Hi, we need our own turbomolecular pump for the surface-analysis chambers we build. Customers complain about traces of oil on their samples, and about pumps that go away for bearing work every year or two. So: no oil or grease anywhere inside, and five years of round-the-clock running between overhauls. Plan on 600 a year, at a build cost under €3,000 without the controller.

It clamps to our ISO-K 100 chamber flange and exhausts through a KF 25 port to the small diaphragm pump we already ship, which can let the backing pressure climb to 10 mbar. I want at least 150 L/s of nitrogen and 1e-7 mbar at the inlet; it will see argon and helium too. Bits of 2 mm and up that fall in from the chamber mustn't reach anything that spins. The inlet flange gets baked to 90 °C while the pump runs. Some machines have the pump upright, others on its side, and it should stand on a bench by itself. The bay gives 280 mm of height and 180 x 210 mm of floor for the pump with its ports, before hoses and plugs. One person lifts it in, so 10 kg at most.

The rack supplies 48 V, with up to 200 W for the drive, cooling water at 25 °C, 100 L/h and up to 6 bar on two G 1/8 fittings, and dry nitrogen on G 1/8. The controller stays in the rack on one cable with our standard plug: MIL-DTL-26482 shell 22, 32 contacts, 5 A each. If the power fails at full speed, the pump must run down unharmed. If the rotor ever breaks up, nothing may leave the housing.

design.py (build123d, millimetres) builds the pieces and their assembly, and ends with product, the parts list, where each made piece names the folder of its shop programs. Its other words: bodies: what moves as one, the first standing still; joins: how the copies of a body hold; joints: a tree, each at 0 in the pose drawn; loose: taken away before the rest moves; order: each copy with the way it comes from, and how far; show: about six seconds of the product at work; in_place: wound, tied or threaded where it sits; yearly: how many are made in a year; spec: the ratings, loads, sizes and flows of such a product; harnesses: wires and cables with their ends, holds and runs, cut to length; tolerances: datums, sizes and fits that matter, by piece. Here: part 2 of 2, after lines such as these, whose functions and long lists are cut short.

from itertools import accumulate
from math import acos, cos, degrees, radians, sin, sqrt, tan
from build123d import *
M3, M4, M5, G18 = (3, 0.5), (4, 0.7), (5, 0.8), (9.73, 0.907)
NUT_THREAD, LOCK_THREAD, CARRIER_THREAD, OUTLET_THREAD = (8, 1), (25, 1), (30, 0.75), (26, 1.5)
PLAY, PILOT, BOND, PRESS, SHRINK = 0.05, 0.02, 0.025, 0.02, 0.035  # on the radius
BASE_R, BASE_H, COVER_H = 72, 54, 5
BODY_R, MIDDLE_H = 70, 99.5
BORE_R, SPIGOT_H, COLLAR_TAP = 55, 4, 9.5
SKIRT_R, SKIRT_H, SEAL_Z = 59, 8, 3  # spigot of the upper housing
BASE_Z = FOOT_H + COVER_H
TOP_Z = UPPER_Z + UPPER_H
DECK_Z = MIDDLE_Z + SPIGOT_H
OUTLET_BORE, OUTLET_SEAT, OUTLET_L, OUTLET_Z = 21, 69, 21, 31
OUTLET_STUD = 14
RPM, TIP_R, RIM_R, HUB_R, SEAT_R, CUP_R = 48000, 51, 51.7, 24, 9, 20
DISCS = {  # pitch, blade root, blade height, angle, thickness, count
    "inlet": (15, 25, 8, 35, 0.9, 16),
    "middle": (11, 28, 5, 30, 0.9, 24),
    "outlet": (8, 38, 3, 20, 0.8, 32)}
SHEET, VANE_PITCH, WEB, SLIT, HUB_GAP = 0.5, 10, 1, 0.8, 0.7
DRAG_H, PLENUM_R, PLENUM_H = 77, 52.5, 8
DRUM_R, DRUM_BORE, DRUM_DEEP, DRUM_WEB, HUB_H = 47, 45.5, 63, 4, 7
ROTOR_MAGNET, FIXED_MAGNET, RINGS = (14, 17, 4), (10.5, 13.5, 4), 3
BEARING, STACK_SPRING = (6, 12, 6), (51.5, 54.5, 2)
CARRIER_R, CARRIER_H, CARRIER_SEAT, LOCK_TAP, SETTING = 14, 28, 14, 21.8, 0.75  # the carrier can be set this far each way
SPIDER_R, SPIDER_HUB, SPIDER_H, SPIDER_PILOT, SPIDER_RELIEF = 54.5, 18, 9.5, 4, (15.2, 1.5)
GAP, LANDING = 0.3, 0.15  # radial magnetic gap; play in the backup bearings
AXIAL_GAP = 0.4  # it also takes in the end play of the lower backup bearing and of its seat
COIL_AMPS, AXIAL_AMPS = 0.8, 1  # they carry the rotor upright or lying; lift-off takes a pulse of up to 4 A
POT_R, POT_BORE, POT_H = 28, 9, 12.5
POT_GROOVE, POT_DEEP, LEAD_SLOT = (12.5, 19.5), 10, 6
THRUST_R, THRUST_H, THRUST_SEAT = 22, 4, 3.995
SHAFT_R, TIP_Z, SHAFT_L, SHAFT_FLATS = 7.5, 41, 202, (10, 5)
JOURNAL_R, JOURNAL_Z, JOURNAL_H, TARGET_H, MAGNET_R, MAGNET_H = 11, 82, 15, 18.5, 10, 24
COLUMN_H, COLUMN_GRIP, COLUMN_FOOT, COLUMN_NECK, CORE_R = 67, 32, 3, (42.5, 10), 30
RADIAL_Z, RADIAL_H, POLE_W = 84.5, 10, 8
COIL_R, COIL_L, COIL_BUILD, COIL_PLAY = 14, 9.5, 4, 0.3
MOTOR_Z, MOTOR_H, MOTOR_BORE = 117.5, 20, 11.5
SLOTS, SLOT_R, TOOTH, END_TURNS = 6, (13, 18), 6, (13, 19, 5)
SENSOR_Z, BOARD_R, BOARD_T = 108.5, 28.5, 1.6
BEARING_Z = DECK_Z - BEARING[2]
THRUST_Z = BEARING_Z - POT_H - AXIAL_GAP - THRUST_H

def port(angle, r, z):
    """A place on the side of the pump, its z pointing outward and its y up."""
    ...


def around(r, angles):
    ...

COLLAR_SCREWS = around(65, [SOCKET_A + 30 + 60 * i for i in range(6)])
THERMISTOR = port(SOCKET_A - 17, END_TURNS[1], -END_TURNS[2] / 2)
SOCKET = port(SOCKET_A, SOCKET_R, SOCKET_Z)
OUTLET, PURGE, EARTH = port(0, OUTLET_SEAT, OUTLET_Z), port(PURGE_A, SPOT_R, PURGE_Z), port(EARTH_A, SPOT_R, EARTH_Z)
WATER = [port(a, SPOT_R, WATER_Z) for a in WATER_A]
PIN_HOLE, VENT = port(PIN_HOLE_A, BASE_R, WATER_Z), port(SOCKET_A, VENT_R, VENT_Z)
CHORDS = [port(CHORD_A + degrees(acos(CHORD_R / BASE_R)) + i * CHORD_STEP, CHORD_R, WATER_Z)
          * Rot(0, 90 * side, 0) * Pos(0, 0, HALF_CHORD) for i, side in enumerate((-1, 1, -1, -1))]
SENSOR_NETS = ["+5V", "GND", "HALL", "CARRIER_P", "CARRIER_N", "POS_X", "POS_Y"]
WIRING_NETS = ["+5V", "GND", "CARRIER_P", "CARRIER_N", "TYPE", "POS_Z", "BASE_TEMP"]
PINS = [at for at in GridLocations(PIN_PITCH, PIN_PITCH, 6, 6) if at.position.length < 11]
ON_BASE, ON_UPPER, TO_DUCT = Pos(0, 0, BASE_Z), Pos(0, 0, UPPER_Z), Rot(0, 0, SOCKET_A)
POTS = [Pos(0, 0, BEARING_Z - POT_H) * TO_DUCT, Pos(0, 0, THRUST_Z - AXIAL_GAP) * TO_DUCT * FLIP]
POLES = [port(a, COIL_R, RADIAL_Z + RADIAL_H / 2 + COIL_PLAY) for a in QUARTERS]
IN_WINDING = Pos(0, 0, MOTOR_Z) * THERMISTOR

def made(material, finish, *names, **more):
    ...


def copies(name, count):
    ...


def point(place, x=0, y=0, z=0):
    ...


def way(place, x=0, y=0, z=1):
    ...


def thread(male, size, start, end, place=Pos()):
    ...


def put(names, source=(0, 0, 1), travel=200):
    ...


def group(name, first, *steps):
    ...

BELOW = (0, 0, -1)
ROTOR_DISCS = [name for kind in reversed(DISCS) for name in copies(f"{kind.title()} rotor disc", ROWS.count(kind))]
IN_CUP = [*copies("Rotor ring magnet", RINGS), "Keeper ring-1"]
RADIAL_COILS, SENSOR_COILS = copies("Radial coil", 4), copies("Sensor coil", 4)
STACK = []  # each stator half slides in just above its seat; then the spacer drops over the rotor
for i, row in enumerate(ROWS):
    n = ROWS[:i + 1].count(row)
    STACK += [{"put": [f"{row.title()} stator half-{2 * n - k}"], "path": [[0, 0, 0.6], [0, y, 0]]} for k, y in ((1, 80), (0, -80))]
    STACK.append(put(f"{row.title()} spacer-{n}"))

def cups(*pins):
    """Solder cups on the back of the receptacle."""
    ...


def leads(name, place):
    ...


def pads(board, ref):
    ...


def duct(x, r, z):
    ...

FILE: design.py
def harness(name, source, pins, run, nets, wire, colours, amps, glued=None):
    """From its source to the receptacle, with slack to solder it outside the base; a dab of epoxy in the duct takes the pull."""
    cores = [[net, str(i), str(i), colour, amps] for i, (net, colour) in enumerate(zip(nets, colours.split()), 1)]
    lines = {"cables": [{"kind": wire, "d": 3, "from": "a", "to": "b", "cores": cores}]} if "cable" in wire else {
        "wires": [[net, f"a.{i}", f"b.{i}", f"{wire} {colour}", amps] for net, i, _, colour, _ in cores]}
    holds = {"dab": {"by": "glue", "on": "Motor column-1", "at": glued, "along": BELOW, "after": "Potting-1"}} if glued else {}
    return {"name": name, "after": "Board screw-1", "ends": {"a": source, "b": cups(*[CUPS[i] for i in pins])},
            "holds": holds, "runs": [["a", *run, "b"]], **lines}


def radial_leads(i, pins, length, colours, *angles):
    """Each coil has its own pair, which runs round under the core to the duct."""
    side = 1 if i < 3 else -1
    start = POLES[i - 1] * Pos(-4 * side, -7, COIL_L) * Rot(0, -60 * side, 90)
    under = [point(TO_DUCT * at, z=RADIAL_Z - 2.5) for at in around(27.5, [side * a for a in angles])]
    down = [duct(side * (4 if angles else 7.5), 31, z) for z in (74, 62)]
    return harness(f"Radial coil {i}", leads(f"Radial coil-{i}", start), pins, [length, *under, *down], [f"COIL{i}+", f"COIL{i}-"], "AWG26 PTFE", colours, COIL_AMPS)


# Motor and magnets take the upper three rows of contacts; steady voltages lie between them and the position signals
CUPS = sorted(PINS, key=lambda at: (-round(at.position.Y), at.position.X))
SIGNAL = "7x0.05 screened PTFE cable", "red black green yellow blue white grey", 0.05
HARNESSES = [
    harness("Motor", leads("Motor winding-1", TO_DUCT * port(17, END_TURNS[1], MOTOR_Z - END_TURNS[2] / 2)), (1, 2, 3),
            [49, duct(7.8, 32, SENSOR_Z + 1), "dab", 90, duct(5, 35, 62)], "UVW", "AWG20 PTFE", "red yellow blue", 3, duct(8, 34, DECK_Z + 2)),
    harness("Thermistor", leads("Motor thermistor-1", IN_WINDING), (16, 17),
            [47, duct(-8.5, 30, SENSOR_Z + 1), "dab", 95, duct(-9, 33, 55)], ["NTC+", "NTC-"], "AWG28 PTFE", "violet violet", 0.01, duct(-9.5, 32.5, DECK_Z + 2)),
    harness("Sensors", pads("Sensor board-1", "J1"), (18, 19, 22, 23, 24, 28, 29), [102, duct(-1, 32, 85), duct(-1, 32, 58)], SENSOR_NETS, *SIGNAL),
    harness("Wiring board", pads("Wiring board-1", "J1"), (20, 21, 25, 26, 27, 30, 31), [75], WIRING_NETS, "AWG28 PTFE", *SIGNAL[1:]),
    *[harness(f"Axial coil {i}", leads(f"Axial coil-{i}", at * port(0, POT_GROOVE[1] - 0.2, 5)), pins, [92], [f"AXIAL{i}+", f"AXIAL{i}-"], "AWG26 PTFE", colours, AXIAL_AMPS)
      for i, at, pins, colours in zip((1, 2), POTS, ((6, 7), (12, 13)), ("white black", "pink black"))],
    radial_leads(1, (8, 9), 100, "brown black"), radial_leads(2, (14, 15), 145, "orange black", 95, 70, 45),
    radial_leads(3, (10, 11), 145, "green black", 95, 70, 45), radial_leads(4, (4, 5), 100, "grey black")]

product = {
    "name": "Turbomolecular drag pump with magnetic bearings",
    "yearly": 600,
    "pieces": {
        **made("aluminium 6061-T6", "nickel", "Base", threads=[thread(False, G18, 0, -8.5, PURGE), thread(False, OUTLET_THREAD, -1.2, -OUTLET_STUD - 1, OUTLET)]),
        **made("stainless steel 304", "stainless steel", "Purge plug", threads=[thread(True, G18, -2, -8)]),
        **made("stainless steel 304", "stainless steel", "Outlet stub", threads=[thread(True, OUTLET_THREAD, -3, -OUTLET_STUD)]),
        **made("aluminium 6061-T6", "#c8c9c6 paint", "Bottom cover", "Middle housing"),
        **made("aluminium 6061-T6", "aluminium", "Inlet spacer", "Middle spacer", "Outlet spacer", "Drag stator", "Spider", "Motor column", "Gap ring", "Lock nut"),
        **made("aluminium 7075-T7351", "aluminium", "Inlet rotor disc", "Middle rotor disc", "Outlet rotor disc", "Drag drum", "Keeper ring", "Sensor target"),
        **made("aluminium 5052-H32", "aluminium", "Inlet stator half", "Middle stator half", "Outlet stator half"),
        **made("stainless steel 304", "stainless steel", "Upper housing", "Magnet carrier", "Lock ring", "Retaining ring"),
        **made("stainless steel 420", "stainless steel", "Shaft", "Thrust disc"),
        **made("mild steel S235", "nickel", "Pot core"),
        **made("titanium grade 5", "titanium", "Magnet sleeve"),
        **made("electrical steel NO20", "steel", "Journal stack"),
        **made("electrical steel NO20", "dark grey paint", "Motor core", "Radial core"),  # epoxy, with bare bores and seats
        **made("copper winding", "copper", "Motor winding", "Radial coil", "Axial coil", "Sensor coil"),
        **made("PEEK", "#b9a98c plastic", "Sensor ring"),
        **made("cast epoxy", "black plastic", "Potting"),
        **made("FR4", "green plastic", "Sensor board", "Wiring board"),
        **made("LDPE", "#9c1c22 plastic", "Inlet cap", "Outlet cap", flexible=True),
        **made("rubber NBR", "black rubber", "Foot"),
        **made("polyester film", "white plastic", "Rating label"),
        **{name: {"bought": size, "material": "stainless steel 304", "finish": "stainless steel"} for name, size in {
            "Collar screw, thread lock": "ISO4762 M5x25", "Base screw": "ISO4762 M5x60", "Cover screw": "ISO10642 M4x12", "Column screw": "ISO4762 M4x40",
            "Pot screw": "ISO4762 M3x35", "Board screw": "ISO4762 M3x8", "Receptacle screw": "ISO4762 M3x8",
            "Receptacle washer": "ISO7089 M3", "Earth screw": "ISO4762 M4x8", "Earth washer": "ISO7089 M4", "Foot stud": "ISO4017 M4x8",
            "Shaft nut, thread lock": "ISO4032 M8x1"}.items()},
        "Dowel": {"bought": "ISO8734 6x16", "material": "stainless steel 420", "finish": "stainless steel"},  # hardened
        **{f"{name} backup bearing": {"bought": "hybrid ball bearing 6901, 12 x 24 x 6, width ground to 0/-0.02, full complement, Si3N4 balls, dry",
                                      "material": "stainless steel 440C", "finish": "stainless steel", "grams": 9} for name in ("Upper", "Lower")},
        "Stack wave spring": {"bought": "wave spring 109 x 103 x 0.8, seven waves, free height 3.5, 430 N at 2", "material": "stainless spring steel 301",
                              "finish": "stainless steel", "grams": 6},
        "Inlet screen": {"bought": "splinter screen DN 100, woven mesh 1.4 x 0.25", "material": "stainless steel 304", "finish": "stainless steel", "grams": 11},
        "Motor thermistor": {"bought": "NTC thermistor 10k, bead 2.4 x 5 with PTFE leads", "material": "glass", "finish": "black plastic", "grams": 0.1},
        **{f"{name} seal": {"bought": f"ORING {size}", "material": "rubber FKM"} for name, size in {
            "Upper": "114x2", "Base": "110x2", "Cover": "84x2", "Outlet": "26x1.5", "Receptacle": "34x1.5"}.items()},
        "Sealing ring": {"bought": "DIN 7603 A sealing ring 10 x 13.5 x 1", "material": "aluminium 1050-H14", "finish": "aluminium", "grams": 0.2},
        "Vent plug": {"bought": "DIN 908 screw plug G 1/8", "material": "stainless steel 304", "finish": "stainless steel", "grams": 7,
                      "threads": [{"male": True, "d": G18[0], "pitch": G18[1], "from": [0, 0, 0], "to": [0, 0, -8]}]},
        "Expander plug": {"bought": "ball expander sealing plug 8 x 8.5", "material": "stainless steel 304", "finish": "stainless steel", "grams": 3},
        "Receptacle": {"bought": "hermetic bayonet receptacle MIL-DTL-26482 22-32, 5 A a pin", "material": "stainless steel 304", "finish": "nickel", "grams": 60},
        "Rotor ring magnet": {"bought": "SmCo ring magnet ground to 34 js5 x 28 x 4, axial", "material": "magnet SmCo", "finish": "nickel", "grams": 10},
        "Fixed ring magnet": {"bought": "SmCo ring magnet ground to 27 x 21 H6 x 4, axial", "material": "magnet SmCo", "finish": "nickel", "grams": 8},
        "Motor magnet": {"bought": "SmCo ring magnet ground to 20 h5 x 15.1 x 24, two-pole", "material": "magnet SmCo", "finish": "nickel", "grams": 27},
    },
    "bodies": {"stator": ["Base-1"], "inlet cap": ["Inlet cap-1"], "outlet cap": ["Outlet cap-1"],
               "rotor": ["Shaft-1", "Drag drum-1", *ROTOR_DISCS, *IN_CUP, "Motor magnet-1", "Magnet sleeve-1",
                         "Sensor target-1", "Journal stack-1", "Thrust disc-1", "Shaft nut, thread lock-1"]},
    # Shrink fits stand as press fits. The drum at 120 C takes the bare shaft from liquid nitrogen, with 0.03 of play, and the chilled ring magnets;
    # from dry ice it then goes into the stacked discs at 120 C, with 0.04 or more. The spider goes in from dry ice too
    "joins": [*[[name, "Shaft-1", "press"] for name in ("Drag drum-1", "Sensor target-1", "Journal stack-1")],
              *[[name, "Drag drum-1", "press"] for name in ROTOR_DISCS + IN_CUP],
              *[[name, "Upper housing-1", "press"] for name in ("Spider-1", "Inlet screen-1")],
              *[[name, "Middle housing-1", "press"] for name in copies("Dowel", 4)],
              ["Retaining ring-1", "Magnet carrier-1", "press"], ["Magnet sleeve-1", "Motor magnet-1", "press"],
              *[[name, *to] for name in SENSOR_COILS for to in (("Sensor ring-1", "glue"), ("Sensor board-1", "solder"))],
              *[[name, "Base-1", "press"] for name in copies("Expander plug", 4)],  # they slide in, and their balls spread them
              *[[name, "Motor column-1", "glue"] for name in ("Motor core-1", "Radial core-1", "Sensor ring-1", "Sensor board-1", "Potting-1")],  # cured at 100 C
              *[[name, "Radial core-1", "glue"] for name in RADIAL_COILS],  # windings are held by their impregnating resin
              *[[f"Axial coil-{i}", f"Pot core-{i}", "glue"] for i in (1, 2)],
              *[[f"Foot-{i}", f"Foot stud-{i}", "overmould"] for i in (1, 2, 3, 4)],
              ["Motor winding-1", "Motor core-1", "glue"], ["Potting-1", "Motor winding-1", "glue"], ["Motor magnet-1", "Shaft-1", "glue"],
              ["Motor thermistor-1", "Motor winding-1", "glue"], ["Rating label-1", "Base-1", "glue"]],
    # The rotor floats on its magnetic bearings, and lies in the backup bearings only without power
    "joints": [{"name": "rotor", "type": "hinge", "on": "stator", "moves": "rotor", "at": [0, 0, DECK_Z], "axis": [0, 0, -1]},
               {"name": "inlet cap", "type": "slide", "on": "stator", "moves": "inlet cap", "at": [0, 0, TOP_Z], "axis": [0, 0, 1], "range": [0, 90], "loose": True},
               {"name": "outlet cap", "type": "slide", "on": "stator", "moves": "outlet cap", "at": point(ON_BASE * OUTLET, z=OUTLET_L),
                "axis": way(OUTLET), "range": [0, 40], "loose": True}],
    "order": [
        {"put": ["Base-1"]},
        *[put(f"Expander plug-{i + 1}", way(at), 30) for i, at in enumerate(CHORDS)],
        group("motor", "Motor core-1", {"put": ["Motor winding-1"], "in_place": "wound"}, put("Motor thermistor-1", way(THERMISTOR), 20)),
        group("radial bearing", "Radial core-1", *[{"put": [name], "path": [way(at, z=-COIL_R), [0, 0, 30]]} for name, at in zip(RADIAL_COILS, POLES)]),
        group("sensors", "Sensor ring-1", put(SENSOR_COILS), put("Sensor board-1")),
        # The resin is poured against a mandrel in the bore and a dam in the duct
        group("column", "Motor column-1", put("@radial bearing", BELOW), put("@sensors"), put("@motor"), {"put": ["Potting-1"], "in_place": "poured"}),
        put("@column"), put(copies("Column screw", 3)), put("Drag stator-1"),
        group("sleeved magnet", "Motor magnet-1", put("Magnet sleeve-1")),
        group("rotor", "Drag drum-1", put("Shaft-1", BELOW), *[put(name) for name in IN_CUP + ROTOR_DISCS],
              *[put(name, BELOW) for name in ("@sleeved magnet", "Sensor target-1", "Journal stack-1")]),
        put("@rotor"),  # balanced first with thrust disc and nut on, which are marked and go back as they were
        *[group(f"axial magnet {i}", f"Pot core-{i}", put(f"Axial coil-{i}", way(at, z=-1))) for i, at in enumerate(POTS, 1)],
        *[put(name, BELOW) for name in ("Lower backup bearing-1", "@axial magnet 1", "Thrust disc-1", "Shaft nut, thread lock-1", "Gap ring-1", "@axial magnet 2",
                                        copies("Pot screw", 4), "Wiring board-1", copies("Board screw", 4))],
        *[put(name, way(SOCKET), 40) for name in ("Receptacle seal-1", "Receptacle-1", copies("Receptacle washer", 4), copies("Receptacle screw", 4))],
        *STACK,
        group("middle housing", "Middle housing-1", put(["Dowel-1", "Dowel-2"], BELOW), put(["Dowel-3", "Dowel-4"])),
        put("Base seal-1"), put("@middle housing"), put(copies("Base screw", 4), BELOW), put("Stack wave spring-1"),
        group("upper housing", "Upper housing-1", put("Spider-1", BELOW), put("Upper seal-1", BELOW), put("Sealing ring-2", way(VENT), 30), put("Vent plug-1", way(VENT), 30)),
        put("@upper housing"),
        *[{"put": [f"Collar screw, thread lock-{i}"], "path": [[0, 0, 27], point(at)]} for i, at in enumerate(COLLAR_SCREWS, 1)],
        group("passive bearing", "Magnet carrier-1", put("Upper backup bearing-1"), put("Lock ring-1"),
              *[put(name, BELOW) for name in (*reversed(copies("Fixed ring magnet", RINGS)), "Retaining ring-1")]),
        put("@passive bearing"), put("Lock nut-1"), put("Inlet screen-1"),
        *[put(name, BELOW) for name in ("Cover seal-1", "Bottom cover-1", copies("Cover screw", 5))],
        *[put(name, way(at), 40) for name, at in (("Outlet seal-1", OUTLET), ("Outlet stub-1", OUTLET), ("Sealing ring-1", PURGE), ("Purge plug-1", PURGE),
                                                  ("Earth washer-1", EARTH), ("Earth screw-1", EARTH), ("Rating label-1", PIN_HOLE))],
        # Each foot comes from the mould with its stud in it
        *[step for i in (1, 2, 3, 4) for step in (group(f"foot {i}", f"Foot stud-{i}", put(f"Foot-{i}", BELOW)), put(f"@foot {i}", BELOW))],
        put("Inlet cap-1"), put("Outlet cap-1", way(OUTLET), 40)],
    "harnesses": HARNESSES,
    "tolerances": {name: {"features": [{"at": [0, r, z], "size" if isinstance(band, str) else "place": band} for r, z, band in faces]} for name, faces in {
        **{f"{kind.title()} rotor disc": [(CUP_R, 3, "JS6"), (HUB_R - 1, DISCS[kind][0], 0.02)] for kind in DISCS},
        **{f"{kind.title()} spacer": [(RIM_R + 1, DISCS[kind][0] - SHEET, 0.02)] for kind in DISCS},
        "Drag drum": [(SEAT_R, 30, "JS6"), (CUP_R + SHRINK, 30, "js6"), (ROTOR_MAGNET[1] - SHRINK, 75, "JS6"), (DRUM_R, -30, "js7"), (DRUM_BORE, -30, "JS7")],
        "Sensor target": [(SHAFT_R, 3, "JS6")], "Keeper ring": [(ROTOR_MAGNET[1], 1.5, "js6")], "Magnet sleeve": [(MAGNET_R, 12, "JS6")],
        "Retaining ring": [(FIXED_MAGNET[0] - PILOT - PRESS, 1, "JS6")], "Magnet carrier": [(FIXED_MAGNET[0] - PILOT, 5, "js6"), (CARRIER_R - PILOT, 16, "js6")],
        "Spider": [(CARRIER_R, 2, "JS7"), (SPIDER_R + SHRINK, 6, "js7")],
        "Base": [(BORE_R - PILOT, BASE_H + 2, "js7"), (CORE_R - PILOT, BASE_H + 5, "js7"), (THRUST_R, BEARING_Z - BASE_Z, 0.02), (BEARING[1] - 0.75, DECK_Z + PLAY - BASE_Z, 0.02)],
        "Shaft": [(THRUST_SEAT + 1, BEARING_Z - LANDING - TIP_Z, 0.02), (SHAFT_R - 1, DECK_Z + LANDING - TIP_Z, 0.02)],
        "Thrust disc": [(THRUST_R - 1, 0, 0.01), (THRUST_R - 1, THRUST_H, 0.01), (SHAFT_R - 1, BEARING_Z - LANDING - THRUST_Z, 0.01)],
        "Pot core": [(POT_R - 2, z, 0.02) for z in (0, POT_H)], "Gap ring": [(POT_R - 2, z, 0.02) for z in (0, THRUST_H + 2 * AXIAL_GAP)],
        "Middle housing": [(BORE_R, 30, "JS7"), (SKIRT_R, MIDDLE_H - 5, "JS7")], "Upper housing": [(SKIRT_R - PILOT, -1.5, "js7"), (SPIDER_R, 66, "JS7")],
        "Motor column": [(CORE_R, 2, "JS7"), (PLENUM_R - PILOT, 1.5, "js7")], "Drag stator": [(PLENUM_R, 3, "JS7")]}.items()},
    # Watts are drawn at run-up from a separate, fused controller, and the water takes the heat; only the inlet flange is baked
    "spec": {"mates": [["Upper housing-1", "ISO-K100 flange", [0, 0, TOP_Z], [0, 0, 1]],
                       ["Outlet stub-1", "KF25 flange", point(ON_BASE * OUTLET, z=OUTLET_L), way(OUTLET)],
                       *[["Base-1", "G1/8", point(ON_BASE * at), way(at)] for at in WATER]],
             "vacuum": ["Upper housing-1", "Middle housing-1", "Base-1", "Bottom cover-1", "Outlet stub-1"], "mbar": 1e-8, "bake_c": 100,
             "meets": ["N2", "Ar", "He"],
             "rpm": RPM, "volts": 48, "watts": 150, "grams": 9000, "size": [156, 184, 252],
             "loads": [{"in": "Upper housing-1", "bar": 1}],
             "flows": [{"of": "nitrogen", "bar": 0.01, "in": [0, 30, TOP_Z - 3], "out": point(ON_BASE * OUTLET, z=OUTLET_L - 5)},
                       {"of": "water", "bar": 6, "in": point(ON_BASE * WATER[0], z=-3), "out": point(ON_BASE * WATER[1], z=-3), "bore": 5}]},
    "show": [{"move": {"inlet cap": 90, "outlet cap": 40}, "seconds": 1.5}, {"move": {"rotor": 1080}, "seconds": 4.5, "steady": True}],
}
